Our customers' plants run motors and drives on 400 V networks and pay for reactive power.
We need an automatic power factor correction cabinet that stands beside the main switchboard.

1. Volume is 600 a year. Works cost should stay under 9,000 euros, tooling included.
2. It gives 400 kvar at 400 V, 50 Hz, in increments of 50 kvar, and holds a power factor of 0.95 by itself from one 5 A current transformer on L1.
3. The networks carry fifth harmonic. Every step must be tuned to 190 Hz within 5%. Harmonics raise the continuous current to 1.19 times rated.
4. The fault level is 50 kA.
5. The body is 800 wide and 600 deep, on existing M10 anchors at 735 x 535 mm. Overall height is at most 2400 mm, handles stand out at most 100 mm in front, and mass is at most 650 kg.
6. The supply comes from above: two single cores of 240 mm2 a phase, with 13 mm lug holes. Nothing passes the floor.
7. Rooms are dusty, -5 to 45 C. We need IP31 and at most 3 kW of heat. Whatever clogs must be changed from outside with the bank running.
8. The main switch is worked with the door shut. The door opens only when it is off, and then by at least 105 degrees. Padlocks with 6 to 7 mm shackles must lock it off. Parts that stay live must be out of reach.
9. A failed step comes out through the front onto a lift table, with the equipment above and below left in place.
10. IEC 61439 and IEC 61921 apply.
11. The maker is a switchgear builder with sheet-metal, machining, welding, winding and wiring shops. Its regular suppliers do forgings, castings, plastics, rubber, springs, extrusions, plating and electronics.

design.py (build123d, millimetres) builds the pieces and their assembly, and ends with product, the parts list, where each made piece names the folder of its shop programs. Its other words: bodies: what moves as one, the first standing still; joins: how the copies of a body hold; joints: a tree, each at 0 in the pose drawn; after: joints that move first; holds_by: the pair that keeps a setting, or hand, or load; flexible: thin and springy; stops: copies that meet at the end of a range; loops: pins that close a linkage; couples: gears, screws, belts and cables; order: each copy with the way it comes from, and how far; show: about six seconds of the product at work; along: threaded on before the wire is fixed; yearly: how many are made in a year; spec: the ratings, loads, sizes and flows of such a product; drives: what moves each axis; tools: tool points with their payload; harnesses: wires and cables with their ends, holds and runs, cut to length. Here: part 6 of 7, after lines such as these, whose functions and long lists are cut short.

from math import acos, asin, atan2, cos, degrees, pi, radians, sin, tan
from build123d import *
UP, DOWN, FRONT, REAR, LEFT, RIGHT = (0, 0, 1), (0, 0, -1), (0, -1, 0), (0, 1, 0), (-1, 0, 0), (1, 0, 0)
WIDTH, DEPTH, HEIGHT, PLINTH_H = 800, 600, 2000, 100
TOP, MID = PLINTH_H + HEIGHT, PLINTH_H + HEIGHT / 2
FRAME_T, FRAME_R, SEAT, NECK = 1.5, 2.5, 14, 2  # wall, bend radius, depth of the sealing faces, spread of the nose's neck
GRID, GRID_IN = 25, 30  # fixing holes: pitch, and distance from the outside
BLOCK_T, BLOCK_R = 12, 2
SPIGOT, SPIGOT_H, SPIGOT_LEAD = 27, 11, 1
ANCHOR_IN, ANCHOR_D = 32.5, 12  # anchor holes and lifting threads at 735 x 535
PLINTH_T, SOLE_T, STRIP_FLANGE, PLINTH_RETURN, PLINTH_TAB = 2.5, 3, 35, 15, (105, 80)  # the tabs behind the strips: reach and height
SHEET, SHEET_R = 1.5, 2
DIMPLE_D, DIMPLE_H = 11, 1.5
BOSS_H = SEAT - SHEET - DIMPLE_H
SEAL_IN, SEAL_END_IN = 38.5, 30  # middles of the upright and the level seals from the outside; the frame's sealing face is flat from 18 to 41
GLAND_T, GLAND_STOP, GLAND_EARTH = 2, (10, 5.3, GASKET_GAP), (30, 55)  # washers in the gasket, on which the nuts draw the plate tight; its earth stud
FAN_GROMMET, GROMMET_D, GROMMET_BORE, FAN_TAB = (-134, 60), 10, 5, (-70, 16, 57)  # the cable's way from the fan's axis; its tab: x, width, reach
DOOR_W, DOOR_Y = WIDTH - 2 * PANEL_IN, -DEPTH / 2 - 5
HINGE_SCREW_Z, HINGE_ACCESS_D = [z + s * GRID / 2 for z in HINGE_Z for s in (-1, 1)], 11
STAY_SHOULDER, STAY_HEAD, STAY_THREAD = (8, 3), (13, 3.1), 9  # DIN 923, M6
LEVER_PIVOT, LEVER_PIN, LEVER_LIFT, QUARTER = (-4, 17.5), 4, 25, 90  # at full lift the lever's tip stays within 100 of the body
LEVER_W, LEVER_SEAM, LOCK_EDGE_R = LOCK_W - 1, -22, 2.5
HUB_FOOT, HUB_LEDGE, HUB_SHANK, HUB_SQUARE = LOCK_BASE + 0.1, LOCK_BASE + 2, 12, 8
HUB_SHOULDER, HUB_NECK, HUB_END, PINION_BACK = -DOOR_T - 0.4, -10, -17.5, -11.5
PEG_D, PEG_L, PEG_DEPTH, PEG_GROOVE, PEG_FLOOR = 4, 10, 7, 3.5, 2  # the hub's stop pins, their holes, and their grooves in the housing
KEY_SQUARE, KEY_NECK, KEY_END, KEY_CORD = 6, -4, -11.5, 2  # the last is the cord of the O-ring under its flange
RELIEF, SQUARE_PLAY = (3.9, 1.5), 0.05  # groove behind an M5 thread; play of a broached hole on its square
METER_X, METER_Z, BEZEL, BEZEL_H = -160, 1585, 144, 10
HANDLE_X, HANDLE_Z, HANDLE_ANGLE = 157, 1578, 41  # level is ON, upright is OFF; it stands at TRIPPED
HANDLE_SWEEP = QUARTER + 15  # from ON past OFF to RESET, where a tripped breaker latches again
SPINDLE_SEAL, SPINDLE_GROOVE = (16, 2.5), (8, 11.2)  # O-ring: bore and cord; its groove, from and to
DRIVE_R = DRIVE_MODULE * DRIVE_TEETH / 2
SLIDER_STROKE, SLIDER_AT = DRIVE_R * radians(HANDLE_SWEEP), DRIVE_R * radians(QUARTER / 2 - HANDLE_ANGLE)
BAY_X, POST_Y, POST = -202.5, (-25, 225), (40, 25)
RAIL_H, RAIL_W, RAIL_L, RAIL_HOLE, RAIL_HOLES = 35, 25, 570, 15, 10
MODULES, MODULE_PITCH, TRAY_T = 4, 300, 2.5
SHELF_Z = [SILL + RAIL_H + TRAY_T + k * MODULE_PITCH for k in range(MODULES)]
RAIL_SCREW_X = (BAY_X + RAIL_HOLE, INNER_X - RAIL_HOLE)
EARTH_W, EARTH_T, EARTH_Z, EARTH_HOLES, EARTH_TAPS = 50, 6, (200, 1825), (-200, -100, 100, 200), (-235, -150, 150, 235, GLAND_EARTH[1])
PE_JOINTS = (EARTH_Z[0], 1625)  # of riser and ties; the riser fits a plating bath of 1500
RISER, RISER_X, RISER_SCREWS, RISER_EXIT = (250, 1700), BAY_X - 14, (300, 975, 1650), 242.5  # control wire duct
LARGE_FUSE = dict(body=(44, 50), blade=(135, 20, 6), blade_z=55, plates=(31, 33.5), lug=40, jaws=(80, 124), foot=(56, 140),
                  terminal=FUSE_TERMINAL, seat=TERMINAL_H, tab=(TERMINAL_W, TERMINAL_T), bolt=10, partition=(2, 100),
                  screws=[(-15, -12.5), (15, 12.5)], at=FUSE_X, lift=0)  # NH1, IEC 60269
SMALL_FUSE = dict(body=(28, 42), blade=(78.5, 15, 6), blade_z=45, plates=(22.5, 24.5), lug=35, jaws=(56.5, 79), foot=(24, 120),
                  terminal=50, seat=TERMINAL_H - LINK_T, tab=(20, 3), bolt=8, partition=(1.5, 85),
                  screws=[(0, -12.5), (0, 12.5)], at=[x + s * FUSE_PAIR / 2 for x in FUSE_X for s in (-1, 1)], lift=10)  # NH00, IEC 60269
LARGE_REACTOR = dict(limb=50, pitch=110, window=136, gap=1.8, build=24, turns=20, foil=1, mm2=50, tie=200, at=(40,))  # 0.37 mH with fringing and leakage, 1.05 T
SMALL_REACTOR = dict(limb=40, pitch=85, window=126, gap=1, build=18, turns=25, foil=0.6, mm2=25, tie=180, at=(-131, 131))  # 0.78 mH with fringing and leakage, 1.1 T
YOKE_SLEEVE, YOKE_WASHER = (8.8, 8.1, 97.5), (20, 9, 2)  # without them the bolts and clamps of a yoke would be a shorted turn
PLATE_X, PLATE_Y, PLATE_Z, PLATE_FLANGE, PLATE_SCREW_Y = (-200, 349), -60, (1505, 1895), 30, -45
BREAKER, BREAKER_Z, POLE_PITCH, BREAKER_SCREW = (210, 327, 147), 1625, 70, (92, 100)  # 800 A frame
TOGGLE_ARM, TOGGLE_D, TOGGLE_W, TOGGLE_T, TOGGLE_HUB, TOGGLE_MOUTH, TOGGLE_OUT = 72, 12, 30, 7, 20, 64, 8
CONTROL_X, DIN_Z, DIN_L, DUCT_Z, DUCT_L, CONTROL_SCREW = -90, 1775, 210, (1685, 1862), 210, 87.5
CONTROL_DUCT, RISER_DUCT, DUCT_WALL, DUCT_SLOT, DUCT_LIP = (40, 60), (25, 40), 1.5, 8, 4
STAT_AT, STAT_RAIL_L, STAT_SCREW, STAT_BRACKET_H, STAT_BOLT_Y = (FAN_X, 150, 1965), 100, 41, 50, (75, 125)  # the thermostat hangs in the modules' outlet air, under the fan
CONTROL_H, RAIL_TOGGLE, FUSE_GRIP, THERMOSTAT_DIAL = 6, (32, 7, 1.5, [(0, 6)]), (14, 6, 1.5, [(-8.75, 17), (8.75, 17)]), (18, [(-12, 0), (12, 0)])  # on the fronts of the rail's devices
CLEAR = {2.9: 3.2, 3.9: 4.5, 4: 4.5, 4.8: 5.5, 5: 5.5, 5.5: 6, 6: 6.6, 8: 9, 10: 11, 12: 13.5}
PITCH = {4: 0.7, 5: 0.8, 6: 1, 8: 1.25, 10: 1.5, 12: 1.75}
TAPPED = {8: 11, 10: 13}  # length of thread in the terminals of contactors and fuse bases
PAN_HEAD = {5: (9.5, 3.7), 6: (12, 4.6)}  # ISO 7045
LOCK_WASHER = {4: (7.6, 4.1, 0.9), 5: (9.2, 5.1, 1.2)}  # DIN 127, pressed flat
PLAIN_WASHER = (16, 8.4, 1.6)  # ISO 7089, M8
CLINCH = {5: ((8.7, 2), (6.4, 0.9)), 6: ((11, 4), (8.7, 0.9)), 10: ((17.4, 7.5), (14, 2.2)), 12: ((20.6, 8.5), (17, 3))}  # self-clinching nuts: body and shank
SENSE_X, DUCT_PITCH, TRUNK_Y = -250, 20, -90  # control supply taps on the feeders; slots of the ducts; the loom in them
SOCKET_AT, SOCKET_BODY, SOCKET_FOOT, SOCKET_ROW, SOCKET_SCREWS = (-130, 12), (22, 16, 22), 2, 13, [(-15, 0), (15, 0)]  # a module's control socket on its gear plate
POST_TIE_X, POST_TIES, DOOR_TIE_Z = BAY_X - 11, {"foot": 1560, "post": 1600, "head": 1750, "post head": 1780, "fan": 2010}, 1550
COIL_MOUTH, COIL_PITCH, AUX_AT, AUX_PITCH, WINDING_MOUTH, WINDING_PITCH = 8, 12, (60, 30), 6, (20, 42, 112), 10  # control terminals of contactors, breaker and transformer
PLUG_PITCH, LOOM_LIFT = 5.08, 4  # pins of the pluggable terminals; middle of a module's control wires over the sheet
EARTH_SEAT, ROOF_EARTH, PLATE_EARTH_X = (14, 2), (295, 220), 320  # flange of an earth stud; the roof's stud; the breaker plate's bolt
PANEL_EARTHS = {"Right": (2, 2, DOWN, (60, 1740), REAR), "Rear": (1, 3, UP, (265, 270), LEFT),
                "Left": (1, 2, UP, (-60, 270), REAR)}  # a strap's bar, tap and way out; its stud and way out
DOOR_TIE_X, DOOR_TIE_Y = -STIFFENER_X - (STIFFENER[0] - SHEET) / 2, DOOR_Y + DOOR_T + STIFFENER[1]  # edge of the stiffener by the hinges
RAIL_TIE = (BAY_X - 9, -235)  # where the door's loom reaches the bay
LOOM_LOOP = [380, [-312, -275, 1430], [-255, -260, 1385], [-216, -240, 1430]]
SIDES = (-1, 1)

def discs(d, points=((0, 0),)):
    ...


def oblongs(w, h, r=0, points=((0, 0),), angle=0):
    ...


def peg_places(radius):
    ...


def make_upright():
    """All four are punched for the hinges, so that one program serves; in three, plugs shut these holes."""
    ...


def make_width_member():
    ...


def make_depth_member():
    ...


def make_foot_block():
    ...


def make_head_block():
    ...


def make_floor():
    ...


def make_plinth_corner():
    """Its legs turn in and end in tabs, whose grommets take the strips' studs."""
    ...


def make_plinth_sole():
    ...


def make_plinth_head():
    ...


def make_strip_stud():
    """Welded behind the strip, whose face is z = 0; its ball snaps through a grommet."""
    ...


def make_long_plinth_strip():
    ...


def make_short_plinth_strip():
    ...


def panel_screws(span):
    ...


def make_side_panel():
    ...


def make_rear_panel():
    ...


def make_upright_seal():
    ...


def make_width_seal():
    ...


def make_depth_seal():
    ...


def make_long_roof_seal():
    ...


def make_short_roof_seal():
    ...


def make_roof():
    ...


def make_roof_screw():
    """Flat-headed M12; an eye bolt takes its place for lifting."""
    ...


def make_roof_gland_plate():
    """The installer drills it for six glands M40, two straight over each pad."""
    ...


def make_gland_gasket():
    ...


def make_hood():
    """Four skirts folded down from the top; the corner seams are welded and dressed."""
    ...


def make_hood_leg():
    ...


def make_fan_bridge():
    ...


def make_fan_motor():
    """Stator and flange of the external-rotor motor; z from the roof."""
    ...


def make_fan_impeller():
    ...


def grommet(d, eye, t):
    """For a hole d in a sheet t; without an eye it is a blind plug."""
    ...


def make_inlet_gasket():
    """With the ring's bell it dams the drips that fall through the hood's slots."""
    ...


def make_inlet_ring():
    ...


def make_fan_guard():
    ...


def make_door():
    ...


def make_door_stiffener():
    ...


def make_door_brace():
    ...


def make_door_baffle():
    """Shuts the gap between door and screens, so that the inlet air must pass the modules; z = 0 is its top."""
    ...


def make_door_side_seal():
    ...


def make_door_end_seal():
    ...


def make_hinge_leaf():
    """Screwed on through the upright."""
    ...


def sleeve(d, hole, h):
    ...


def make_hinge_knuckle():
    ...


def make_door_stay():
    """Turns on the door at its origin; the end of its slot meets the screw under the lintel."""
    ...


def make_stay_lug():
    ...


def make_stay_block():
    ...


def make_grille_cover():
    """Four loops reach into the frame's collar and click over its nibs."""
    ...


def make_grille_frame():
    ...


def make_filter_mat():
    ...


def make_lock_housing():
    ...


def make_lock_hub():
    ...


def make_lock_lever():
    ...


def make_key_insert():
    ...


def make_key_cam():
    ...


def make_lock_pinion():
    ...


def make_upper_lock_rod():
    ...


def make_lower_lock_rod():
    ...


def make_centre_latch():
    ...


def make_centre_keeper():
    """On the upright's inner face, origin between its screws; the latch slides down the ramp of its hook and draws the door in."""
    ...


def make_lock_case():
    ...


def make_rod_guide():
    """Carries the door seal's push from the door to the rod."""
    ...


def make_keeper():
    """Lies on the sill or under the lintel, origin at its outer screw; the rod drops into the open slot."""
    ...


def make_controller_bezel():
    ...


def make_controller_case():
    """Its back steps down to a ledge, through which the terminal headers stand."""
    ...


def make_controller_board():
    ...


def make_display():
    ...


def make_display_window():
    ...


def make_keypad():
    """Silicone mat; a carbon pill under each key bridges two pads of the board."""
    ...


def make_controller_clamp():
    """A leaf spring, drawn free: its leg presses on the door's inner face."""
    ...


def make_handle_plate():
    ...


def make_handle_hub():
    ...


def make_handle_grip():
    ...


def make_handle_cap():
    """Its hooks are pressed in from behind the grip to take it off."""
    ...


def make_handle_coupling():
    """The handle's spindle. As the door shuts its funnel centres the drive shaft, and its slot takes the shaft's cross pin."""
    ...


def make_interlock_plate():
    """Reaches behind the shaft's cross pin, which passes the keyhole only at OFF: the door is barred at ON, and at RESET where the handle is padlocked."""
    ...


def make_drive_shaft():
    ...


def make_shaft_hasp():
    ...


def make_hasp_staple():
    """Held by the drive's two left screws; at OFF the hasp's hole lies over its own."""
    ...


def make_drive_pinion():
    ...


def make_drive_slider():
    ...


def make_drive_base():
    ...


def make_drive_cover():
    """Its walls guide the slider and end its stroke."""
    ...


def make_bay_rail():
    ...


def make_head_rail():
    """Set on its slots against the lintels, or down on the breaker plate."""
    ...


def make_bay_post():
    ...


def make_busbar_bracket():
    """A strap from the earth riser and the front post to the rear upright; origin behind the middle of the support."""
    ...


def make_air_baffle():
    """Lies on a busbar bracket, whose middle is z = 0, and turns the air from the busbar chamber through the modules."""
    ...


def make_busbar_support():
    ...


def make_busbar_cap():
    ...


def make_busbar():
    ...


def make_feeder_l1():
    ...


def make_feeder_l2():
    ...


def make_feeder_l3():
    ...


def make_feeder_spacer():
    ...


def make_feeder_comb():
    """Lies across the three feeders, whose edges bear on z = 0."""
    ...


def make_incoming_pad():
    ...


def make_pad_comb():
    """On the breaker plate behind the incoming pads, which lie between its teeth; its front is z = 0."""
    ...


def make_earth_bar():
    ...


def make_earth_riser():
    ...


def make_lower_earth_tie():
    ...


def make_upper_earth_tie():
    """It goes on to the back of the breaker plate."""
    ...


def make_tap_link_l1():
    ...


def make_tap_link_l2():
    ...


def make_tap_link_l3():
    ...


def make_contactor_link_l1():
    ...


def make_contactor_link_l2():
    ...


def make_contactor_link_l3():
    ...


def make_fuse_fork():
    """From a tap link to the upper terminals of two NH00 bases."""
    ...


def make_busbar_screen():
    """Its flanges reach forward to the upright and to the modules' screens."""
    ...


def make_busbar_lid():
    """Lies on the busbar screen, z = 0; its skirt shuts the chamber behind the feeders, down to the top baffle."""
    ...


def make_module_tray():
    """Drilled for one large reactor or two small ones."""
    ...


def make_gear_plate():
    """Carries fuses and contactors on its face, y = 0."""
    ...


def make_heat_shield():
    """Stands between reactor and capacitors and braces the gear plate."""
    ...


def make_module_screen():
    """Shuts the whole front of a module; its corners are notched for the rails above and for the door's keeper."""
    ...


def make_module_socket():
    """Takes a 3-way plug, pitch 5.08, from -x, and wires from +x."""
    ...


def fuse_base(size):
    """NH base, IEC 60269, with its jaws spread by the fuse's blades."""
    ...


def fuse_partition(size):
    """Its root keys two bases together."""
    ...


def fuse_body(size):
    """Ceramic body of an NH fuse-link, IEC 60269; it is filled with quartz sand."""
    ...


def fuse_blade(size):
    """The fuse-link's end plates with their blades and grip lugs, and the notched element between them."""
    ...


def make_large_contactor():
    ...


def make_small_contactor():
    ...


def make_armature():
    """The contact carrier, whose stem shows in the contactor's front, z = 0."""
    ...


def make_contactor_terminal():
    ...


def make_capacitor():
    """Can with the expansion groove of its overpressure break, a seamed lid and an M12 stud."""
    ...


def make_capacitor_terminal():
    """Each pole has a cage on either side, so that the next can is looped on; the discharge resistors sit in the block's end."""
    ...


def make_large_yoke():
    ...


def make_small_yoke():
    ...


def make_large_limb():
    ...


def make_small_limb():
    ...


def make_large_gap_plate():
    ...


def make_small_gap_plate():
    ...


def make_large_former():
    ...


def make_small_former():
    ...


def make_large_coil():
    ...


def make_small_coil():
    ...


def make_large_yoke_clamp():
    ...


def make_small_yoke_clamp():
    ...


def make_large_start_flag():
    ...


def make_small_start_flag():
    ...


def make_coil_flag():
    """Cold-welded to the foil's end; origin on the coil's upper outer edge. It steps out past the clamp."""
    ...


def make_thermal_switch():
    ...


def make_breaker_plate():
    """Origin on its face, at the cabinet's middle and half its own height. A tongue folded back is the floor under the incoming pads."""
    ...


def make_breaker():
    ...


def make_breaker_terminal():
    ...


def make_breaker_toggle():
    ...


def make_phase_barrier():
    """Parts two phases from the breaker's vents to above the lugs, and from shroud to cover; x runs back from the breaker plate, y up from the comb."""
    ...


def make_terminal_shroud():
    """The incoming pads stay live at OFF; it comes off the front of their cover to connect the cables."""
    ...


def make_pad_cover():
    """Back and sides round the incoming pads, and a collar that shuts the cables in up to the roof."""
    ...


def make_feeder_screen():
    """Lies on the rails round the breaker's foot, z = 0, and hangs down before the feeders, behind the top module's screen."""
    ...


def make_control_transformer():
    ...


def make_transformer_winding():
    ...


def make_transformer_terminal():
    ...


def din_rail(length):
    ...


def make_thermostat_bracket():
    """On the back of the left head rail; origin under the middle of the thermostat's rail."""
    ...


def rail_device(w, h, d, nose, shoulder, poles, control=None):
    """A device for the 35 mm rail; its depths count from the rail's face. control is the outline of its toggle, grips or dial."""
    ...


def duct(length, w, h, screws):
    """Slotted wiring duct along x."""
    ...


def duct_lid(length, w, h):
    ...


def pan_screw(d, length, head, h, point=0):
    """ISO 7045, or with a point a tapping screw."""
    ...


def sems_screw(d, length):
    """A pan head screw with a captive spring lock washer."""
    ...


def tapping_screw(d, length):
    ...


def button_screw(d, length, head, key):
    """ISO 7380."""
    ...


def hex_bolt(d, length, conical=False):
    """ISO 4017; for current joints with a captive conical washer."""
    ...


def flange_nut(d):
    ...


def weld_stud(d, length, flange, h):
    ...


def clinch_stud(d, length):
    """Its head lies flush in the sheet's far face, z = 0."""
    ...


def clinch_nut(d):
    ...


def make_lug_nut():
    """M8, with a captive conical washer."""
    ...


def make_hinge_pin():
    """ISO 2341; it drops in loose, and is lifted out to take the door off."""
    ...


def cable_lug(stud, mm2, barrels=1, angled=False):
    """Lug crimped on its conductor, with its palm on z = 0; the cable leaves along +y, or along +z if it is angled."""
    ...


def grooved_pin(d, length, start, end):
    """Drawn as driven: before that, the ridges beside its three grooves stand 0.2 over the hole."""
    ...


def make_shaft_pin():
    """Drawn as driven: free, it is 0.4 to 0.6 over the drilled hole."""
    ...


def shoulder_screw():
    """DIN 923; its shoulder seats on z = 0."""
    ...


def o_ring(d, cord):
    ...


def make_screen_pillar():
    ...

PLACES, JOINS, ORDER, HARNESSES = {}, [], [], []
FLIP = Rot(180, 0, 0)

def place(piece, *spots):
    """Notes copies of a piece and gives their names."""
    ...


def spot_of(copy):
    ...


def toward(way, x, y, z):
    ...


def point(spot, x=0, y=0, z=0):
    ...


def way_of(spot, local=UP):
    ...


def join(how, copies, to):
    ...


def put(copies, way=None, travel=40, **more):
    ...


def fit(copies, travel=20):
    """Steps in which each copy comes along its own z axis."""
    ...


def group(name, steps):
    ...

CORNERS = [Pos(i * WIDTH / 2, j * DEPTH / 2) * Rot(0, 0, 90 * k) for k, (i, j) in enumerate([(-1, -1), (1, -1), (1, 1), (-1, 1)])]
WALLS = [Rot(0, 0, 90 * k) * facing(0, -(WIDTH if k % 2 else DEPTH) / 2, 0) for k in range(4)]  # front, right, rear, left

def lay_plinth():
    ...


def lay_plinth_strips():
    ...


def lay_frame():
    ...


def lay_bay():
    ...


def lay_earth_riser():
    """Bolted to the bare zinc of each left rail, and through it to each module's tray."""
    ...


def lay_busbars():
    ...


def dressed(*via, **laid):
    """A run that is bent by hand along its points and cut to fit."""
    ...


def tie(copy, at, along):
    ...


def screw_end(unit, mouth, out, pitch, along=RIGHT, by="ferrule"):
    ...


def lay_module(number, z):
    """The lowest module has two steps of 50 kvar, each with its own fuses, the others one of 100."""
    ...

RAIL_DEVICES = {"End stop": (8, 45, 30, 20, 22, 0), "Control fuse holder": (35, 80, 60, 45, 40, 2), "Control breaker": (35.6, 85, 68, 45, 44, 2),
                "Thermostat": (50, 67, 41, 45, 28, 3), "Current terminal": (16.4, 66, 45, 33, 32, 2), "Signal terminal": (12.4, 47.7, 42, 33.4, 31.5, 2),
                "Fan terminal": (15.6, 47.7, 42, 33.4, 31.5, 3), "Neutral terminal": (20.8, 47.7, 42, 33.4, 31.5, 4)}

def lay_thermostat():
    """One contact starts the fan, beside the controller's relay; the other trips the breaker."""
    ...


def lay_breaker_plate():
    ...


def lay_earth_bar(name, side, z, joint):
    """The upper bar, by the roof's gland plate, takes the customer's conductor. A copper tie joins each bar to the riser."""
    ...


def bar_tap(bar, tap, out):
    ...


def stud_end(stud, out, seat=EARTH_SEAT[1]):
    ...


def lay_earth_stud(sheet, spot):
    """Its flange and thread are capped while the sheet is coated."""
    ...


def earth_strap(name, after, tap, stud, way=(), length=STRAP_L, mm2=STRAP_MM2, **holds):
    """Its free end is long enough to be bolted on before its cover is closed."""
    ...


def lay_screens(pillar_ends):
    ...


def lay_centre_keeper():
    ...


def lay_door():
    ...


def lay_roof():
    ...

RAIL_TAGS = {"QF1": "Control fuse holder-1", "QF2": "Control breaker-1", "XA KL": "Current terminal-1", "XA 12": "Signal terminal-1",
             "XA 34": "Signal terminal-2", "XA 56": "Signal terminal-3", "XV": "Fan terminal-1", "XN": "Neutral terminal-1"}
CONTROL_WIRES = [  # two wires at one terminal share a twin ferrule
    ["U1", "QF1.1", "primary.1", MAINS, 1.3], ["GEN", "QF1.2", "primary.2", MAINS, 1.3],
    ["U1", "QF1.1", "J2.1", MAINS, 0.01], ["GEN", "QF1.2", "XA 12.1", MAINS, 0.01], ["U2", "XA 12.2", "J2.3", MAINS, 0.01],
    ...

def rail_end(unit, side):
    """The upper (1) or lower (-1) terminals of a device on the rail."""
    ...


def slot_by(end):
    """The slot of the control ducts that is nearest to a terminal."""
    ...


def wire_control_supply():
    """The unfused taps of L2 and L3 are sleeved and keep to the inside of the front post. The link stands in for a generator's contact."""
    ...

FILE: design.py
def wire_control():
    """One loom: its trunk lies in the lower duct, and branches run to the controller on the door, the upper duct and down the riser to the modules."""
    x, y, z = WINDING_MOUTH
    drops = {name: rail_end(unit, -1) for name, unit in RAIL_TAGS.items()}
    drops |= {name: screw_end("Transformer terminal-1", (s * x, y, z), UP, WINDING_PITCH) for name, s in (("primary", -1), ("secondary", 1))}
    ends = {**drops, "ST1": rail_end("Thermostat-1", -1), "QF2 in": rail_end("Control breaker-1", 1), "QF": screw_end("Main breaker-1", (-BREAKER[0] / 2, *AUX_AT), LEFT, AUX_PITCH, UP),
            **{ref: {"board": "Controller board-1", "ref": ref} for ref in ("J1", "J2", "J3")}}
    slots_used, level = sorted({slot_by(end) for end in drops.values()}), DUCT_Z[0]
    post = [BAY_X - POST[1] + 5, POST_Y[0] - POST[0] / 2 - 8]
    under_rail = lambda y, x=RAIL_SCREW_X[0]: [x, y, PLATE_Z[1] - LOOM_LIFT]
    stat_x, stat_y, _ = ends["ST1"]["at"]
    holds = {**{f"slot {x:g}": {"at": [x - 12, TRUNK_Y, level], "along": RIGHT} for x in slots_used},
             "corner": {"at": [BAY_X - 8, TRUNK_Y, level], "along": RIGHT},
             "post": tie("Bay post-1", (*post, POST_TIES["post"]), UP),
             "post head": tie("Bay post-1", (post[0], post[1] + 4, POST_TIES["post head"]), UP),
             "rail": tie("Bay rail-5", (*RAIL_TIE, PLATE_Z[0] - RAIL_H / 2), UP),
             "head rail": tie("Head rail-2", under_rail(STAT_BOLT_Y[0] - GRID), REAR),
             "door": tie("Door stiffener-1", (DOOR_TIE_X, DOOR_TIE_Y + 7.5, DOOR_TIE_Z), DOWN),
             "meter": {"at": [METER_X - 85, DOOR_Y + 55, METER_Z + 60], "along": LEFT}}
    runs = [dressed("corner", *[f"slot {x:g}" for x in slots_used], **{"in": "Control duct-1"}), dressed(f"slot {slots_used[-1]:g}", "QF"),
            *[dressed(f"slot {slot_by(end):g}", *[[slot_by(end), TRUNK_Y, level - end["out"][2] * v] for v in (5, 24)], name) for name, end in drops.items()],
            dressed("corner", [post[0] - 8, TRUNK_Y, level + 10], "post head", [post[0] + 6, TRUNK_Y - 12, POST_TIES["post head"] + 40], [post[0] + 6, TRUNK_Y - 12, DUCT_Z[1]],
                    *[[slot_by(ends["QF2 in"]), TRUNK_Y - 12, DUCT_Z[1] - v] for v in (0, 24)], "QF2 in"),
            dressed("post head", [post[0], post[1] + 2, POST_TIES["post head"] + 20], [RAIL_SCREW_X[0], post[1] + 2, POST_TIES["post head"] + 45], under_rail(0), "head rail",
                    under_rail(stat_y), under_rail(stat_y, stat_x), "ST1"),
            dressed("rail", [*RAIL_TIE, DOOR_TIE_Z], [*post, DOOR_TIE_Z], "post", [post[0] - 30, TRUNK_Y, level], "corner", cover="spiral"),
            {"via": ["door", *LOOM_LOOP, "rail"], "cover": "spiral"},
            dressed("meter", [DOOR_TIE_X, DOOR_Y + 40, METER_Z + 60], "door", cover="spiral"),
            *[dressed(ref, "meter") for ref in ("J1", "J2", "J3")]]
    riser, last = [RISER_X, POST_Y[0] + POST[0] / 2 + RISER_DUCT[1] / 2], "corner"
    for number, shelf in list(enumerate(SHELF_Z, 1))[::-1]:
        plug, fork = f"X{number}", f"riser {number}"
        ends[plug] = {"on": f"Module socket-{number}", "by": "pluggable 5.08 3", "out": LEFT, "row": REAR,
                      "at": point(spot_of(f"Module socket-{number}"), -SOCKET_BODY[0] / 2, 0, SOCKET_ROW)}
        slot = shelf + RISER_EXIT
        out = [[*riser, slot], [BAY_X + 10, riser[1], slot], [BAY_X + 10, *ends[plug]["at"][1:]], plug]
        arch = [[post[0] - 25, TRUNK_Y, level + 10], [post[0] - 25, POST_Y[0], RISER[1] + 30], [*riser, RISER[1] + 30], [*riser, RISER[1] - 20]]
        if number > 1:
            holds[fork] = {"at": [*riser, slot + 20], "along": DOWN}
            runs += [dressed(last, *arch * (last == "corner"), fork, **{"in": "Riser duct-1"}), dressed(fork, *out)]
        else:
            runs.append(dressed(last, *out, **{"in": "Riser duct-1"}))
        last = fork
    HARNESSES.append({"name": "Control", "after": "Hinge pin-1", "ends": ends, "holds": holds, "runs": runs, "wires": CONTROL_WIRES})


def lay_riser_lid():
    ORDER.extend(put(place("Riser duct lid", *PLACES["Riser duct"]), UP, TOP - RISER[0]))


def lay_duct_lids():
    ORDER.extend(put(place("Control duct lid", *PLACES["Control duct"]), path=[[0, -20, 0], [-450, 0, 0]]))


def lay_panels():
    ORDER.extend(fit(place("Hole plug", *[corner * toward(FRONT, GRID_IN, SEAT, z) for corner in CORNERS[1:] for z in HINGE_SCREW_Z])))
    for k, (wall, (side, (*tap, (x, z), out))) in enumerate(zip(WALLS[1:], PANEL_EARTHS.items()), 1):
        span, name, end_seal = (DEPTH, "Side panel", "Depth seal") if k % 2 else (WIDTH, "Rear panel", "Width seal")
        spot = wall * Pos(0, MID)
        sheet = place(name, spot)
        sides = place("Upright seal", *[spot * Pos(s * (span / 2 - SEAL_IN), 0, -SHEET) * Rot(0, 0, 90) for s in SIDES])
        ends = place(end_seal, *[spot * Pos(0, s * (HEIGHT / 2 - SEAL_END_IN), -SHEET) for s in SIDES])
        join("glue", sides + ends, sheet)
        inward = way_of(wall, DOWN)
        stud, earthing = lay_earth_stud(sheet, wall * Pos(x, z, -SHEET) * FLIP)
        earth_strap(f"{side} panel earth", "Control duct lid-1", bar_tap(*tap), stud_end(stud, out))
        ORDER.extend(put(group(f"panel {k}", put(sheet) + earthing + put(sides, inward) + put(ends, inward)), way_of(wall))
                     + fit(place("Panel screw", *[spot * Pos(*p, -DIMPLE_H) for p in panel_screws(span)])))


lay_plinth()
lay_frame()
lay_centre_keeper()
lay_bay()
lay_earth_riser()
lay_earth_bar("Lower", -1, EARTH_Z[0], PE_JOINTS[0])
PILLAR_ENDS = lay_busbars()
for module, shelf_z in enumerate(SHELF_Z, 1):
    lay_module(module, shelf_z)
lay_breaker_plate()
lay_thermostat()
lay_earth_bar("Upper", 1, EARTH_Z[1], PE_JOINTS[1])
lay_screens(PILLAR_ENDS)
ON_DOOR = lay_door()
lay_riser_lid()
lay_roof()
wire_control_supply()
wire_control()
lay_duct_lids()
lay_panels()
lay_plinth_strips()


def copies(name, piece):
    return [spot * piece for spot in PLACES[name]]


if __name__ == "__main__":
    assembly = Compound(children=[
        *copies("Upright", make_upright()),  # Upright
        *copies("Width member", make_width_member()),  # Width member
        *copies("Depth member", make_depth_member()),  # Depth member
        *copies("Foot block", make_foot_block()),  # Foot block
        *copies("Head block", make_head_block()),  # Head block
        *copies("Floor", make_floor()),  # Floor
        *copies("Plinth corner", make_plinth_corner()),  # Plinth corner
        *copies("Plinth sole", make_plinth_sole()),  # Plinth sole
        *copies("Plinth head", make_plinth_head()),  # Plinth head
        *copies("Long plinth strip", make_long_plinth_strip()),  # Long plinth strip
        *copies("Short plinth strip", make_short_plinth_strip()),  # Short plinth strip
        *copies("Side panel", make_side_panel()),  # Side panel
        *copies("Rear panel", make_rear_panel()),  # Rear panel
        *copies("Upright seal", make_upright_seal()),  # Upright seal
        *copies("Width seal", make_width_seal()),  # Width seal
        *copies("Depth seal", make_depth_seal()),  # Depth seal
        *copies("Long roof seal", make_long_roof_seal()),  # Long roof seal
        *copies("Short roof seal", make_short_roof_seal()),  # Short roof seal
        *copies("Roof", make_roof()),  # Roof
        *copies("Roof screw", make_roof_screw()),  # Roof screw
        *copies("Roof gland plate", make_roof_gland_plate()),  # Roof gland plate
        *copies("Gland gasket", make_gland_gasket()),  # Gland gasket
        *copies("Inlet gasket", make_inlet_gasket()),  # Inlet gasket
        *copies("Hood", make_hood()),  # Hood
        *copies("Hood leg", make_hood_leg()),  # Hood leg
        *copies("Fan bridge", make_fan_bridge()),  # Fan bridge
        *copies("Door", make_door()),  # Door
        *copies("Door stiffener", make_door_stiffener()),  # Door stiffener
        *copies("Door brace", make_door_brace()),  # Door brace
        *copies("Door baffle", make_door_baffle()),  # Door baffle
        *copies("Door side seal", make_door_side_seal()),  # Door side seal
        *copies("Door end seal", make_door_end_seal()),  # Door end seal
        *copies("Hinge leaf", make_hinge_leaf()),  # Hinge leaf
        *copies("Hinge knuckle", make_hinge_knuckle()),  # Hinge knuckle
        *copies("Door stay", make_door_stay()),  # Door stay
        *copies("Stay lug", make_stay_lug()),  # Stay lug
        *copies("Stay block", make_stay_block()),  # Stay block
        *copies("Grille cover", make_grille_cover()),  # Grille cover
        *copies("Grille frame", make_grille_frame()),  # Grille frame
        *copies("Filter mat", make_filter_mat()),  # Filter mat
        *copies("Lock housing", make_lock_housing()),  # Lock housing
        *copies("Lock hub", make_lock_hub()),  # Lock hub
        *copies("Lock lever", make_lock_lever()),  # Lock lever
        *copies("Key insert", make_key_insert()),  # Key insert
        *copies("Key cam", make_key_cam()),  # Key cam
        *copies("Lock pinion", make_lock_pinion()),  # Lock pinion
        *copies("Upper lock rod", make_upper_lock_rod()),  # Upper lock rod
        *copies("Lower lock rod", make_lower_lock_rod()),  # Lower lock rod
        *copies("Lock case", make_lock_case()),  # Lock case
        *copies("Rod guide", make_rod_guide()),  # Rod guide
        *copies("Keeper", make_keeper()),  # Keeper
        *copies("Centre latch", make_centre_latch()),  # Centre latch
        *copies("Centre keeper", make_centre_keeper()),  # Centre keeper
        *copies("Controller bezel", make_controller_bezel()),  # Controller bezel
        *copies("Controller case", make_controller_case()),  # Controller case
        *copies("Controller board", make_controller_board()),  # Controller board
        *copies("Display window", make_display_window()),  # Display window
        *copies("Keypad", make_keypad()),  # Keypad
        *copies("Controller clamp", make_controller_clamp()),  # Controller clamp
        *copies("Handle plate", make_handle_plate()),  # Handle plate
        *copies("Handle hub", make_handle_hub()),  # Handle hub
        *copies("Handle grip", make_handle_grip()),  # Handle grip
        *copies("Handle cap", make_handle_cap()),  # Handle cap
        *copies("Handle coupling", make_handle_coupling()),  # Handle coupling
        *copies("Interlock plate", make_interlock_plate()),  # Interlock plate
        *copies("Drive shaft", make_drive_shaft()),  # Drive shaft
        *copies("Shaft hasp", make_shaft_hasp()),  # Shaft hasp
        *copies("Hasp staple", make_hasp_staple()),  # Hasp staple
        *copies("Drive pinion", make_drive_pinion()),  # Drive pinion
        *copies("Drive slider", make_drive_slider()),  # Drive slider
        *copies("Drive base", make_drive_base()),  # Drive base
        *copies("Drive cover", make_drive_cover()),  # Drive cover
        *copies("Bay rail", make_bay_rail()),  # Bay rail
        *copies("Head rail", make_head_rail()),  # Head rail
        *copies("Bay post", make_bay_post()),  # Bay post
        *copies("Busbar bracket", make_busbar_bracket()),  # Busbar bracket
        *copies("Air baffle", make_air_baffle()),  # Air baffle
        *copies("Busbar support", make_busbar_support()),  # Busbar support
        *copies("Busbar cap", make_busbar_cap()),  # Busbar cap
        *copies("Busbar", make_busbar()),  # Busbar
        *copies("Feeder L1", make_feeder_l1()),  # Feeder L1
        *copies("Feeder L2", make_feeder_l2()),  # Feeder L2
        *copies("Feeder L3", make_feeder_l3()),  # Feeder L3
        *copies("Feeder spacer", make_feeder_spacer()),  # Feeder spacer
        *copies("Feeder comb", make_feeder_comb()),  # Feeder comb
        *copies("Incoming pad", make_incoming_pad()),  # Incoming pad
        *copies("Pad comb", make_pad_comb()),  # Pad comb
        *copies("Earth bar", make_earth_bar()),  # Earth bar
        *copies("Earth riser", make_earth_riser()),  # Earth riser
        *copies("Lower earth tie", make_lower_earth_tie()),  # Lower earth tie
        *copies("Upper earth tie", make_upper_earth_tie()),  # Upper earth tie
        *copies("Tap link L1", make_tap_link_l1()),  # Tap link L1
        *copies("Tap link L2", make_tap_link_l2()),  # Tap link L2
        *copies("Tap link L3", make_tap_link_l3()),  # Tap link L3
        *copies("Contactor link L1", make_contactor_link_l1()),  # Contactor link L1
        *copies("Contactor link L2", make_contactor_link_l2()),  # Contactor link L2
        *copies("Contactor link L3", make_contactor_link_l3()),  # Contactor link L3
        *copies("Fuse fork", make_fuse_fork()),  # Fuse fork
        *copies("Busbar screen", make_busbar_screen()),  # Busbar screen
        *copies("Busbar lid", make_busbar_lid()),  # Busbar lid
        *copies("Module screen", make_module_screen()),  # Module screen
        *copies("Feeder screen", make_feeder_screen()),  # Feeder screen
        *copies("Terminal shroud", make_terminal_shroud()),  # Terminal shroud
        *copies("Pad cover", make_pad_cover()),  # Pad cover
        *copies("Module tray", make_module_tray()),  # Module tray
        *copies("Gear plate", make_gear_plate()),  # Gear plate
        *copies("Heat shield", make_heat_shield()),  # Heat shield
        *copies("Breaker plate", make_breaker_plate()),  # Breaker plate
        *copies("Thermostat bracket", make_thermostat_bracket()),  # Thermostat bracket
        *copies("Large yoke", make_large_yoke()),  # Large yoke
        *copies("Large limb", make_large_limb()),  # Large limb
        *copies("Large gap plate", make_large_gap_plate()),  # Large gap plate
        *copies("Large former", make_large_former()),  # Large former
        *copies("Large coil", make_large_coil()),  # Large coil
        *copies("Large yoke clamp", make_large_yoke_clamp()),  # Large yoke clamp
        *copies("Small yoke", make_small_yoke()),  # Small yoke
        *copies("Small limb", make_small_limb()),  # Small limb
        *copies("Small gap plate", make_small_gap_plate()),  # Small gap plate
        *copies("Small former", make_small_former()),  # Small former
        *copies("Small coil", make_small_coil()),  # Small coil
        *copies("Small yoke clamp", make_small_yoke_clamp()),  # Small yoke clamp
        *copies("Coil flag", make_coil_flag()),  # Coil flag
        *copies("Large start flag", make_large_start_flag()),  # Large start flag
        *copies("Small start flag", make_small_start_flag()),  # Small start flag
        *copies("Fan motor", make_fan_motor()),  # Fan motor
        *copies("Fan impeller", make_fan_impeller()),  # Fan impeller
        *copies("Inlet ring", make_inlet_ring()),  # Inlet ring
        *copies("Fan guard", make_fan_guard()),  # Fan guard
        *copies("Grommet", grommet(GROMMET_D, GROMMET_BORE, SHEET)),  # Grommet
        *copies("Strip grommet", grommet(GROMMET_D, GROMMET_BORE, PLINTH_T)),  # Strip grommet
        *copies("Hole plug", grommet(CLEAR[5], 0, FRAME_T)),  # Hole plug
        *copies("Display", make_display()),  # Display
        *copies("Main breaker", make_breaker()),  # Main breaker
        *copies("Breaker toggle", make_breaker_toggle()),  # Breaker toggle
        *copies("Breaker terminal", make_breaker_terminal()),  # Breaker terminal
        *copies("Phase barrier", make_phase_barrier()),  # Phase barrier
        *copies("Fuse base", fuse_base(LARGE_FUSE)),  # Fuse base
        *copies("Fuse partition", fuse_partition(LARGE_FUSE)),  # Fuse partition
        *copies("Fuse", fuse_body(LARGE_FUSE)),  # Fuse
        *copies("Fuse blade", fuse_blade(LARGE_FUSE)),  # Fuse blade
        *copies("Small fuse base", fuse_base(SMALL_FUSE)),  # Small fuse base
        *copies("Small fuse partition", fuse_partition(SMALL_FUSE)),  # Small fuse partition
        *copies("Small fuse", fuse_body(SMALL_FUSE)),  # Small fuse
        *copies("Small fuse blade", fuse_blade(SMALL_FUSE)),  # Small fuse blade
        *copies("Large contactor", make_large_contactor()),  # Large contactor
        *copies("Large armature", make_armature()),  # Large armature
        *copies("Contactor terminal", make_contactor_terminal()),  # Contactor terminal
        *copies("Small contactor", make_small_contactor()),  # Small contactor
        *copies("Small armature", make_armature()),  # Small armature
        *copies("Capacitor", make_capacitor()),  # Capacitor
        *copies("Capacitor terminal", make_capacitor_terminal()),  # Capacitor terminal
        *copies("Thermal switch", make_thermal_switch()),  # Thermal switch
        *copies("Yoke sleeve", sleeve(*YOKE_SLEEVE)),  # Yoke sleeve
        *copies("Yoke washer", sleeve(*YOKE_WASHER)),  # Yoke washer
        *copies("Angled lug", cable_lug(8, 25, angled=True)),  # Angled lug
        *copies("Twin lug", cable_lug(8, 25, 2)),  # Twin lug
        *copies("Large lug", cable_lug(8, 50)),  # Large lug
        *copies("Small lug", cable_lug(8, 25)),  # Small lug
        *copies("Control transformer", make_control_transformer()),  # Control transformer
        *copies("Transformer winding", make_transformer_winding()),  # Transformer winding
        *copies("Transformer terminal", make_transformer_terminal()),  # Transformer terminal
        *copies("DIN rail", din_rail(DIN_L)),  # DIN rail
        *copies("Short DIN rail", din_rail(STAT_RAIL_L)),  # Short DIN rail
        *copies("End stop", rail_device(*RAIL_DEVICES["End stop"])),  # End stop
        *copies("Control fuse holder", rail_device(*RAIL_DEVICES["Control fuse holder"], oblongs(*FUSE_GRIP))),  # Control fuse holder
        *copies("Control breaker", rail_device(*RAIL_DEVICES["Control breaker"], oblongs(*RAIL_TOGGLE))),  # Control breaker
        *copies("Thermostat", rail_device(*RAIL_DEVICES["Thermostat"], discs(*THERMOSTAT_DIAL))),  # Thermostat
        *copies("Current terminal", rail_device(*RAIL_DEVICES["Current terminal"])),  # Current terminal
        *copies("Neutral terminal", rail_device(*RAIL_DEVICES["Neutral terminal"])),  # Neutral terminal
        *copies("Module socket", make_module_socket()),  # Module socket
        *copies("Fan terminal", rail_device(*RAIL_DEVICES["Fan terminal"])),  # Fan terminal
        *copies("Signal terminal", rail_device(*RAIL_DEVICES["Signal terminal"])),  # Signal terminal
        *copies("Control duct", duct(DUCT_L, *CONTROL_DUCT, [s * CONTROL_SCREW for s in SIDES])),  # Control duct
        *copies("Control duct lid", duct_lid(DUCT_L, *CONTROL_DUCT)),  # Control duct lid
        *copies("Riser duct", duct(RISER[1] - RISER[0], *RISER_DUCT, [z - sum(RISER) / 2 for z in RISER_SCREWS])),  # Riser duct
        *copies("Riser duct lid", duct_lid(RISER[1] - RISER[0], *RISER_DUCT)),  # Riser duct lid
        *copies("Panel boss", sleeve(10, 6, BOSS_H)),  # Panel boss
        *copies("Guide stud", weld_stud(5, 10, 6.5, 1)),  # Guide stud
        *copies("Earth stud", weld_stud(6, 12, *EARTH_SEAT)),  # Earth stud
        *copies("Gland plate stud", clinch_stud(5, 12)),  # Gland plate stud
        *copies("Gland earth stud", clinch_stud(6, 16)),  # Gland earth stud
        *copies("Gland stop washer", sleeve(*GLAND_STOP)),  # Gland stop washer
        *copies("Strip stud", make_strip_stud()),  # Strip stud
        *copies("Screen nut", clinch_nut(5)),  # Screen nut
        *copies("Breaker nut", clinch_nut(6)),  # Breaker nut
        *copies("Busbar nut", clinch_nut(10)),  # Busbar nut
        *copies("Pad nut", clinch_nut(12)),  # Pad nut
        *copies("Screen pillar", make_screen_pillar()),  # Screen pillar
        *copies("Hinge pin", make_hinge_pin()),  # Hinge pin
        *copies("Lever pin", grooved_pin(LEVER_PIN, LEVER_W, 1 / 3, 2 / 3)),  # Lever pin
        *copies("Hub stop pin", grooved_pin(PEG_D, PEG_L, 0, 1 / 2)),  # Hub stop pin
        *copies("Shaft pin", make_shaft_pin()),  # Shaft pin
        *copies("Key seal", o_ring(HUB_SHANK, KEY_CORD)),  # Key seal
        *copies("Spindle seal", o_ring(*SPINDLE_SEAL)),  # Spindle seal
        *copies("Stay screw", shoulder_screw()),  # Stay screw
        *copies("Tray shoulder screw", shoulder_screw()),  # Tray shoulder screw
        *copies("Motor washer", sleeve(*LOCK_WASHER[4])),  # Motor washer
        *copies("Pad comb washer", sleeve(*PLAIN_WASHER)),  # Pad comb washer
        *copies("Panel screw", button_screw(6, 10, 10.5, 4)),  # Panel screw
        *copies("Motor screw", button_screw(4, 8, 7.6, 2.5)),  # Motor screw
        *copies("Latch screw", hex_bolt(4, 8)),  # Latch screw

        *copies("Pillar screw", pan_screw(6, 12, *PAN_HEAD[6])),  # Pillar screw
        *copies("Breaker screw", pan_screw(6, 25, *PAN_HEAD[6])),  # Breaker screw
        *copies("Drive screw", pan_screw(5, 16, *PAN_HEAD[5])),  # Drive screw
        *copies("Hinge screw", sems_screw(5, 8)),  # Hinge screw
        *copies("Screen screw", pan_screw(5, 10, *PAN_HEAD[5])),  # Screen screw
        *copies("Module screw", pan_screw(5, 10, *PAN_HEAD[5])),  # Module screw
        *copies("Stay block screw", tapping_screw(5.5, 19)),  # Stay block screw
        *copies("Rail screw", tapping_screw(5.5, 13)),  # Rail screw
        *copies("Earth bar screw", tapping_screw(5.5, 16)),  # Earth bar screw
        *copies("Duct screw", tapping_screw(3.9, 9.5)),  # Duct screw
        *copies("Bracket screw", tapping_screw(5.5, 13)),  # Bracket screw
        *copies("Fuse base screw", tapping_screw(5.5, 16)),  # Fuse base screw
        *copies("Contactor screw", tapping_screw(4.8, 13)),  # Contactor screw
        *copies("Tray screw", tapping_screw(5.5, 13)),  # Tray screw
        *copies("Plate screw", tapping_screw(4.8, 9.5)),  # Plate screw
        *copies("Socket screw", tapping_screw(2.9, 9.5)),  # Socket screw
        *copies("Controller screw", tapping_screw(2.9, 13)),  # Controller screw
        *copies("Clamp screw", tapping_screw(2.9, 9.5)),  # Clamp screw
        *copies("Handle plate screw", tapping_screw(3.9, 13)),  # Handle plate screw
        *copies("Lock screw", tapping_screw(3.9, 13)),  # Lock screw
        *copies("Keeper screw", tapping_screw(5.5, 13)),  # Keeper screw
        *copies("Inlet screw", tapping_screw(3.9, 9.5)),  # Inlet screw
        *copies("Fan screw", tapping_screw(4.8, 9.5)),  # Fan screw
        *copies("Plinth bolt", hex_bolt(12, 25)),  # Plinth bolt
        *copies("Support bolt", hex_bolt(6, 75)),  # Support bolt
        *copies("Comb bolt", hex_bolt(6, 70)),  # Comb bolt
        *copies("Pad comb bolt", hex_bolt(8, 40)),  # Pad comb bolt
        *copies("Yoke bolt", hex_bolt(8, 110)),  # Yoke bolt
        *copies("Small tie bolt", hex_bolt(6, SMALL_REACTOR["tie"], conical=True)),  # Small tie bolt
        *copies("Large tie bolt", hex_bolt(6, LARGE_REACTOR["tie"], conical=True)),  # Large tie bolt
        *copies("Reactor bolt", hex_bolt(8, 16)),  # Reactor bolt
        *copies("Lug bolt", hex_bolt(8, 20, conical=True)),  # Lug bolt
        *copies("Contactor bolt", hex_bolt(8, 16, conical=True)),  # Contactor bolt
        *copies("Fuse bolt", hex_bolt(10, 16, conical=True)),  # Fuse bolt
        *copies("Small fuse bolt", hex_bolt(8, 16, conical=True)),  # Small fuse bolt
        *copies("Fork bolt", hex_bolt(10, 25, conical=True)),  # Fork bolt
        *copies("Tap bolt", hex_bolt(10, 30, conical=True)),  # Tap bolt
        *copies("Bar bolt", hex_bolt(12, 35, conical=True)),  # Bar bolt
        *copies("Long bar bolt", hex_bolt(12, 75, conical=True)),  # Long bar bolt
        *copies("Cable bolt", hex_bolt(12, 40, conical=True)),  # Cable bolt
        *copies("Grip bolt", hex_bolt(6, 10, conical=True)),  # Grip bolt
        *copies("Sense screw", hex_bolt(6, 10, conical=True)),  # Sense screw
        *copies("Earth screw", hex_bolt(6, 10, conical=True)),  # Earth screw
        *copies("Bond bolt", hex_bolt(8, 20, conical=True)),  # Bond bolt
        *copies("Yoke nut", flange_nut(8)),  # Yoke nut
        *copies("Tie nut", flange_nut(6)),  # Tie nut
        *copies("Comb nut", flange_nut(6)),  # Comb nut
        *copies("Tray nut", flange_nut(6)),  # Tray nut
        *copies("Support nut", flange_nut(6)),  # Support nut
        *copies("Pad comb nut", flange_nut(8)),  # Pad comb nut
        *copies("Lug nut", make_lug_nut()),  # Lug nut
        *copies("Reactor nut", flange_nut(8)),  # Reactor nut
        *copies("Capacitor nut", flange_nut(12)),  # Capacitor nut
        *copies("Tap nut", flange_nut(10)),  # Tap nut
        *copies("Bar nut", flange_nut(12)),  # Bar nut
        *copies("Lock nut", flange_nut(5)),  # Lock nut
        *copies("Guide nut", flange_nut(5)),  # Guide nut
        *copies("Module nut", flange_nut(5)),  # Module nut
        *copies("Gland plate nut", flange_nut(5)),  # Gland plate nut
        *copies("Earth nut", flange_nut(6)),  # Earth nut
        *copies("Bond nut", flange_nut(8)),  # Bond nut
    ])


# ======== The product

STEEL, PLATE, GALVANISED, BRIGHT, GEAR_STEEL = "steel DC01", "mild steel S235", "galvanised steel DX51D", "free-cutting steel 11SMnPb30", "steel C45"
RACK_STEEL, COPPER, CORE, NYLON, EPDM = "alloy steel 42CrMo4", "copper ETP", "electrical steel M400-50A", "PA6-GF30", "rubber EPDM"
GREY, HOOD_GREY, UMBER, VARNISH, ZINC, RUBBER = "#d0d1cb paint", "#ccd4d8 paint", "#463e34 paint", "#3a3a38 paint", "zinc steel", "black rubber"
PALE, SLATE, OLIVE, BLACK = "#e6eae7 plastic", "#535355 plastic", "#4f4f48 plastic", "#2c2c28 plastic"
OXIDE, GLASS_CLOTH, WRAP = "#8c2f22 plastic", "#b9b36e plastic", "#d8c07e plastic"
FAN = "backward-curved centrifugal fan 220 with external-rotor EC motor and built-in electronics, 230 V 85 W, 860 m3/h"
MAIN_BREAKER = "moulded-case breaker 3-pole 800 A 50 kA 690 V with 230 V shunt trip and trip contact"
FUSE_BASE = "NH1 fuse base 3-pole with partitions and a spring clip at each end, 250 A 690 V"
SMALL_FUSE_BASE = "NH00 fuse base, six poles ganged with partitions, with a spring clip at each end, 160 A 690 V"
SMALL_FUSE_LINK = "NH00 fuse-link 125 A gG 500 V 120 kA"
FUSE_LINK, TRANSFORMER = "NH1 fuse-link 250 A gG 500 V 120 kA", "control transformer 400/230 V 500 VA"
CONTACTOR_185, CONTACTOR_95 = (f"contactor 3-pole {amps} A 690 V, solenoid coil 230 V AC with plug-in RC suppressor" for amps in (185, 95))
CAPACITOR = "three-phase power capacitor 3 x 155 uF 480 V, 125 x 200, with overpressure break, double terminals and discharge resistors"


def thread(male, d, at, start, end):
    return {"male": male, "d": d, "pitch": PITCH[d], "from": [*at, start], "to": [*at, end]}


def made(folder, material, finish, threads=None):
    return {"folder": folder, "material": material, "finish": finish, **({"threads": threads} if threads else {})}


def bought(name, material, finish, grams, threads=None):
    return {"bought": name, "material": material, "finish": finish, "grams": grams, **({"threads": threads} if threads else {})}


def washer_bolt(d, length):
    return bought(f"hexagon bolt M{d} x {length}, class 8.8, with captive conical spring washer, DIN 6900-5", "steel", ZINC,
                  round(0.006 * d * d * (length + 2.5 * d), 1), [thread(True, d, (0, 0), 0, -length)])


def nut(d):
    return bought(f"serrated flange nut M{d}, class 8, zinc plated, DIN 6923", "steel, class 8", ZINC, round(0.014 * d ** 3, 1), [thread(False, d, (0, 0), 0, d)])


def bar_nut(d, grams):
    (_, h), (hole, depth) = CLINCH[d]
    return bought(f"self-clinching nut M{d} for a hole of {hole}, hardened, zinc plated", "steel, class 10", ZINC, grams, [thread(False, d, (0, 0), -depth, h)])


def fuse_threads(size):
    return [thread(False, size["bolt"], at, size["seat"], size["seat"] - TAPPED[size["bolt"]]) for at in peg_places(size["terminal"])]


SHOULDER_SCREW = bought("slotted shoulder screw M6, shoulder 8 x 3, class 5.8, DIN 923, with locking patch", "steel", ZINC, 6, [thread(True, 6, (0, 0), 0, -STAY_THREAD)])
STEPS = [(f"{name} contactor-{k}", f"{name} armature-{k}") for name, count in (("Small", 2), ("Large", MODULES - 1)) for k in range(1, count + 1)]
DOOR_MOVERS = {
    "key": ["Key insert-1", "Key cam-1", "Lock nut-1"],
    "lock hub": ["Lock hub-1", "Lever pin-1", "Hub stop pin-1", "Hub stop pin-2", "Lock pinion-1", "Lock nut-2"],
    "lock lever": ["Lock lever-1"], "upper rod": ["Upper lock rod-1"], "lower rod": ["Lower lock rod-1", "Centre latch-1", "Latch screw-1", "Latch screw-2"],
    "breaker handle": ["Handle coupling-1", "Spindle seal-1", "Handle hub-1", "Handle grip-1", "Grip bolt-1", "Handle cap-1"],
    "drive shaft": ["Drive shaft-1", "Drive pinion-1", "Shaft hasp-1", "Shaft pin-1", "Shaft pin-2", "Shaft pin-3"], "stay": ["Door stay-1"],
}
ON, OFF, RESET = (turn - HANDLE_ANGLE for turn in (0, QUARTER, HANDLE_SWEEP))
SLIDER_RANGE = [-DRIVE_R * radians(RESET), -DRIVE_R * radians(ON)]
TOGGLE_RANGE = [degrees(asin((SLIDER_AT + s) / TOGGLE_ARM) - asin(SLIDER_AT / TOGGLE_ARM)) for s in SLIDER_RANGE]
SHAFT_AT, METER_AT = [HANDLE_X, DOOR_Y, HANDLE_Z], [METER_X, DOOR_Y, METER_Z]
BLADES_AT, SMALL_BLADES_AT = point(spot_of("Fuse-1"), z=LARGE_FUSE["blade_z"]), point(spot_of("Small fuse-1"), z=SMALL_FUSE["blade_z"])

product = {
    "name": "Automatic power factor correction cabinet, 400 kvar",
    "yearly": 600,
    "pieces": {
        "Upright": made("upright", STEEL, GREY),
        "Width member": made("width_member", STEEL, GREY),
        "Depth member": made("depth_member", STEEL, GREY),
        "Foot block": made("foot_block", PLATE, GREY, [thread(False, 12, (ANCHOR_IN, ANCHOR_IN), 0, BLOCK_T + SPIGOT_H)]),
        "Head block": made("head_block", PLATE, GREY, [thread(False, 12, (ANCHOR_IN, ANCHOR_IN), SHEET, BLOCK_T + SPIGOT_H)]),
        "Floor": made("floor", STEEL, GREY),
        "Plinth corner": made("plinth_corner", STEEL, UMBER),
        "Plinth sole": made("plinth_sole", STEEL, UMBER),
        "Plinth head": made("plinth_head", STEEL, UMBER),
        "Long plinth strip": made("long_plinth_strip", STEEL, UMBER),
        "Short plinth strip": made("short_plinth_strip", STEEL, UMBER),
        "Side panel": made("side_panel", STEEL, GREY),
        "Rear panel": made("rear_panel", STEEL, GREY),
        "Upright seal": made("upright_seal", EPDM, RUBBER),
        "Width seal": made("width_seal", EPDM, RUBBER),
        "Depth seal": made("depth_seal", EPDM, RUBBER),
        "Roof": made("roof", STEEL, GREY),
        "Roof screw": made("roof_screw", BRIGHT, GREY, [thread(True, 12, (0, 0), -3, -20)]),
        "Roof gland plate": made("roof_gland_plate", "aluminium 5052-H32", GREY),
        "Gland gasket": made("gland_gasket", "foam", RUBBER),  # both gaskets are closed-cell EPDM sponge
        "Inlet gasket": made("inlet_gasket", "foam", RUBBER),
        "Hood": made("hood", STEEL, HOOD_GREY),
        "Hood leg": made("hood_leg", STEEL, HOOD_GREY),
        "Fan bridge": made("fan_bridge", GALVANISED, ZINC),
        "Door": made("door", STEEL, GREY),
        "Door stiffener": made("door_stiffener", STEEL, GREY),
        "Door brace": made("door_brace", STEEL, GREY),
        "Door side seal": made("door_side_seal", EPDM, RUBBER),
        "Door end seal": made("door_end_seal", EPDM, RUBBER),
        "Hinge leaf": made("hinge_leaf", "cast steel", GREY),
        "Hinge knuckle": made("hinge_knuckle", PLATE, GREY),
        "Door stay": made("door_stay", GALVANISED, ZINC),
        "Stay lug": made("stay_lug", PLATE, GREY),
        "Stay block": made("stay_block", PLATE, ZINC),
        "Grille cover": made("grille_cover", "ABS V0", PALE),
        "Grille frame": made("grille_frame", "ABS V0", PALE),
        "Filter mat": made("filter_mat", "felt", "white felt"),  # an open polyester fleece of class G3
        "Lock housing": made("lock_housing", NYLON, BLACK),
        "Lock hub": made("lock_hub", "brass C360", "chrome", [thread(True, 5, (0, 0), HUB_NECK - RELIEF[1], HUB_END)]),
        "Lock lever": made("lock_lever", NYLON, BLACK),
        "Key insert": made("key_insert", "brass C360", "chrome", [thread(True, 5, (0, 0), KEY_NECK - RELIEF[1], KEY_END)]),
        "Key cam": made("key_cam", STEEL, ZINC),
        "Lock pinion": made("lock_pinion", GEAR_STEEL, ZINC),
        "Upper lock rod": made("upper_lock_rod", RACK_STEEL, ZINC),
        "Lower lock rod": made("lower_lock_rod", RACK_STEEL, ZINC),
        "Lock case": made("lock_case", NYLON, BLACK),
        "Rod guide": made("rod_guide", "zinc", "zinc"),
        "Keeper": made("keeper", PLATE, ZINC),
        "Controller bezel": made("controller_bezel", "PC-ABS V0", SLATE),
        "Controller case": made("controller_case", "PC-ABS V0", SLATE),
        "Controller board": made("controller_board", "FR4", "green plastic"),
        "Display window": made("display_window", "PC", "clear"),
        "Keypad": made("keypad", "silicone", "#666668 plastic"),
        "Controller clamp": {**made("controller_clamp", "stainless spring steel 301", "stainless steel"), "flexible": True},
        "Handle plate": made("handle_plate", NYLON, BLACK),
        "Handle hub": made("handle_hub", NYLON, OLIVE),
        "Handle grip": made("handle_grip", NYLON, OLIVE),
        "Handle cap": made("handle_cap", NYLON, OLIVE),
        "Handle coupling": made("handle_coupling", BRIGHT, ZINC),
        "Interlock plate": made("interlock_plate", GALVANISED, ZINC),
        "Drive shaft": made("drive_shaft", GEAR_STEEL, ZINC),
        "Drive pinion": made("drive_pinion", GEAR_STEEL, ZINC),
        "Drive slider": made("drive_slider", GEAR_STEEL, ZINC),
        "Drive base": made("drive_base", GALVANISED, ZINC),
        "Drive cover": made("drive_cover", "PA6-GF30 V0", BLACK),
        "Bay rail": made("bay_rail", GALVANISED, ZINC),
        "Head rail": made("head_rail", GALVANISED, ZINC),
        "Bay post": made("bay_post", GALVANISED, ZINC),
        "Busbar bracket": made("busbar_bracket", GALVANISED, ZINC),
        "Air baffle": made("air_baffle", GALVANISED, ZINC),
        "Busbar support": made("busbar_support", "SMC", OXIDE),
        "Busbar cap": made("busbar_cap", "SMC", OXIDE),
        "Busbar": made("busbar", COPPER, "tin"),
        "Feeder L1": made("feeder_l1", COPPER, "tin"),
        "Feeder L2": made("feeder_l2", COPPER, "tin"),
        "Feeder L3": made("feeder_l3", COPPER, "tin"),
        "Feeder spacer": made("feeder_spacer", COPPER, "tin"),
        "Feeder comb": made("feeder_comb", "GPO-3 laminate", OXIDE),
        "Incoming pad": made("incoming_pad", COPPER, "tin"),
        "Pad comb": made("pad_comb", "GPO-3 laminate", OXIDE),
        "Earth bar": made("earth_bar", COPPER, "tin"),
        "Earth riser": made("earth_riser", COPPER, "tin"),
        "Lower earth tie": made("lower_earth_tie", COPPER, "tin"),
        "Upper earth tie": made("upper_earth_tie", COPPER, "tin"),
        "Tap link L1": made("tap_link_l1", COPPER, "tin"),
        "Tap link L2": made("tap_link_l2", COPPER, "tin"),
        "Tap link L3": made("tap_link_l3", COPPER, "tin"),
        "Contactor link L1": made("contactor_link_l1", COPPER, "tin"),
        "Contactor link L2": made("contactor_link_l2", COPPER, "tin"),
        "Contactor link L3": made("contactor_link_l3", COPPER, "tin"),
        "Fuse fork": made("fuse_fork", COPPER, "tin"),
        "Busbar screen": made("busbar_screen", "PC V0", "clear"),
        "Busbar lid": made("busbar_lid", "PC V0", "clear"),
        "Module screen": made("module_screen", "PC V0", "clear"),
        "Feeder screen": made("feeder_screen", "PC V0", "clear"),
        "Terminal shroud": made("terminal_shroud", "PC V0", "clear"),
        "Pad cover": made("pad_cover", "PC V0", "clear"),
        "Module tray": made("module_tray", GALVANISED, ZINC),
        "Gear plate": made("gear_plate", GALVANISED, ZINC),
        "Heat shield": made("heat_shield", GALVANISED, ZINC),
        "Breaker plate": made("breaker_plate", GALVANISED, ZINC),
        "Large yoke": made("large_yoke", CORE, VARNISH),
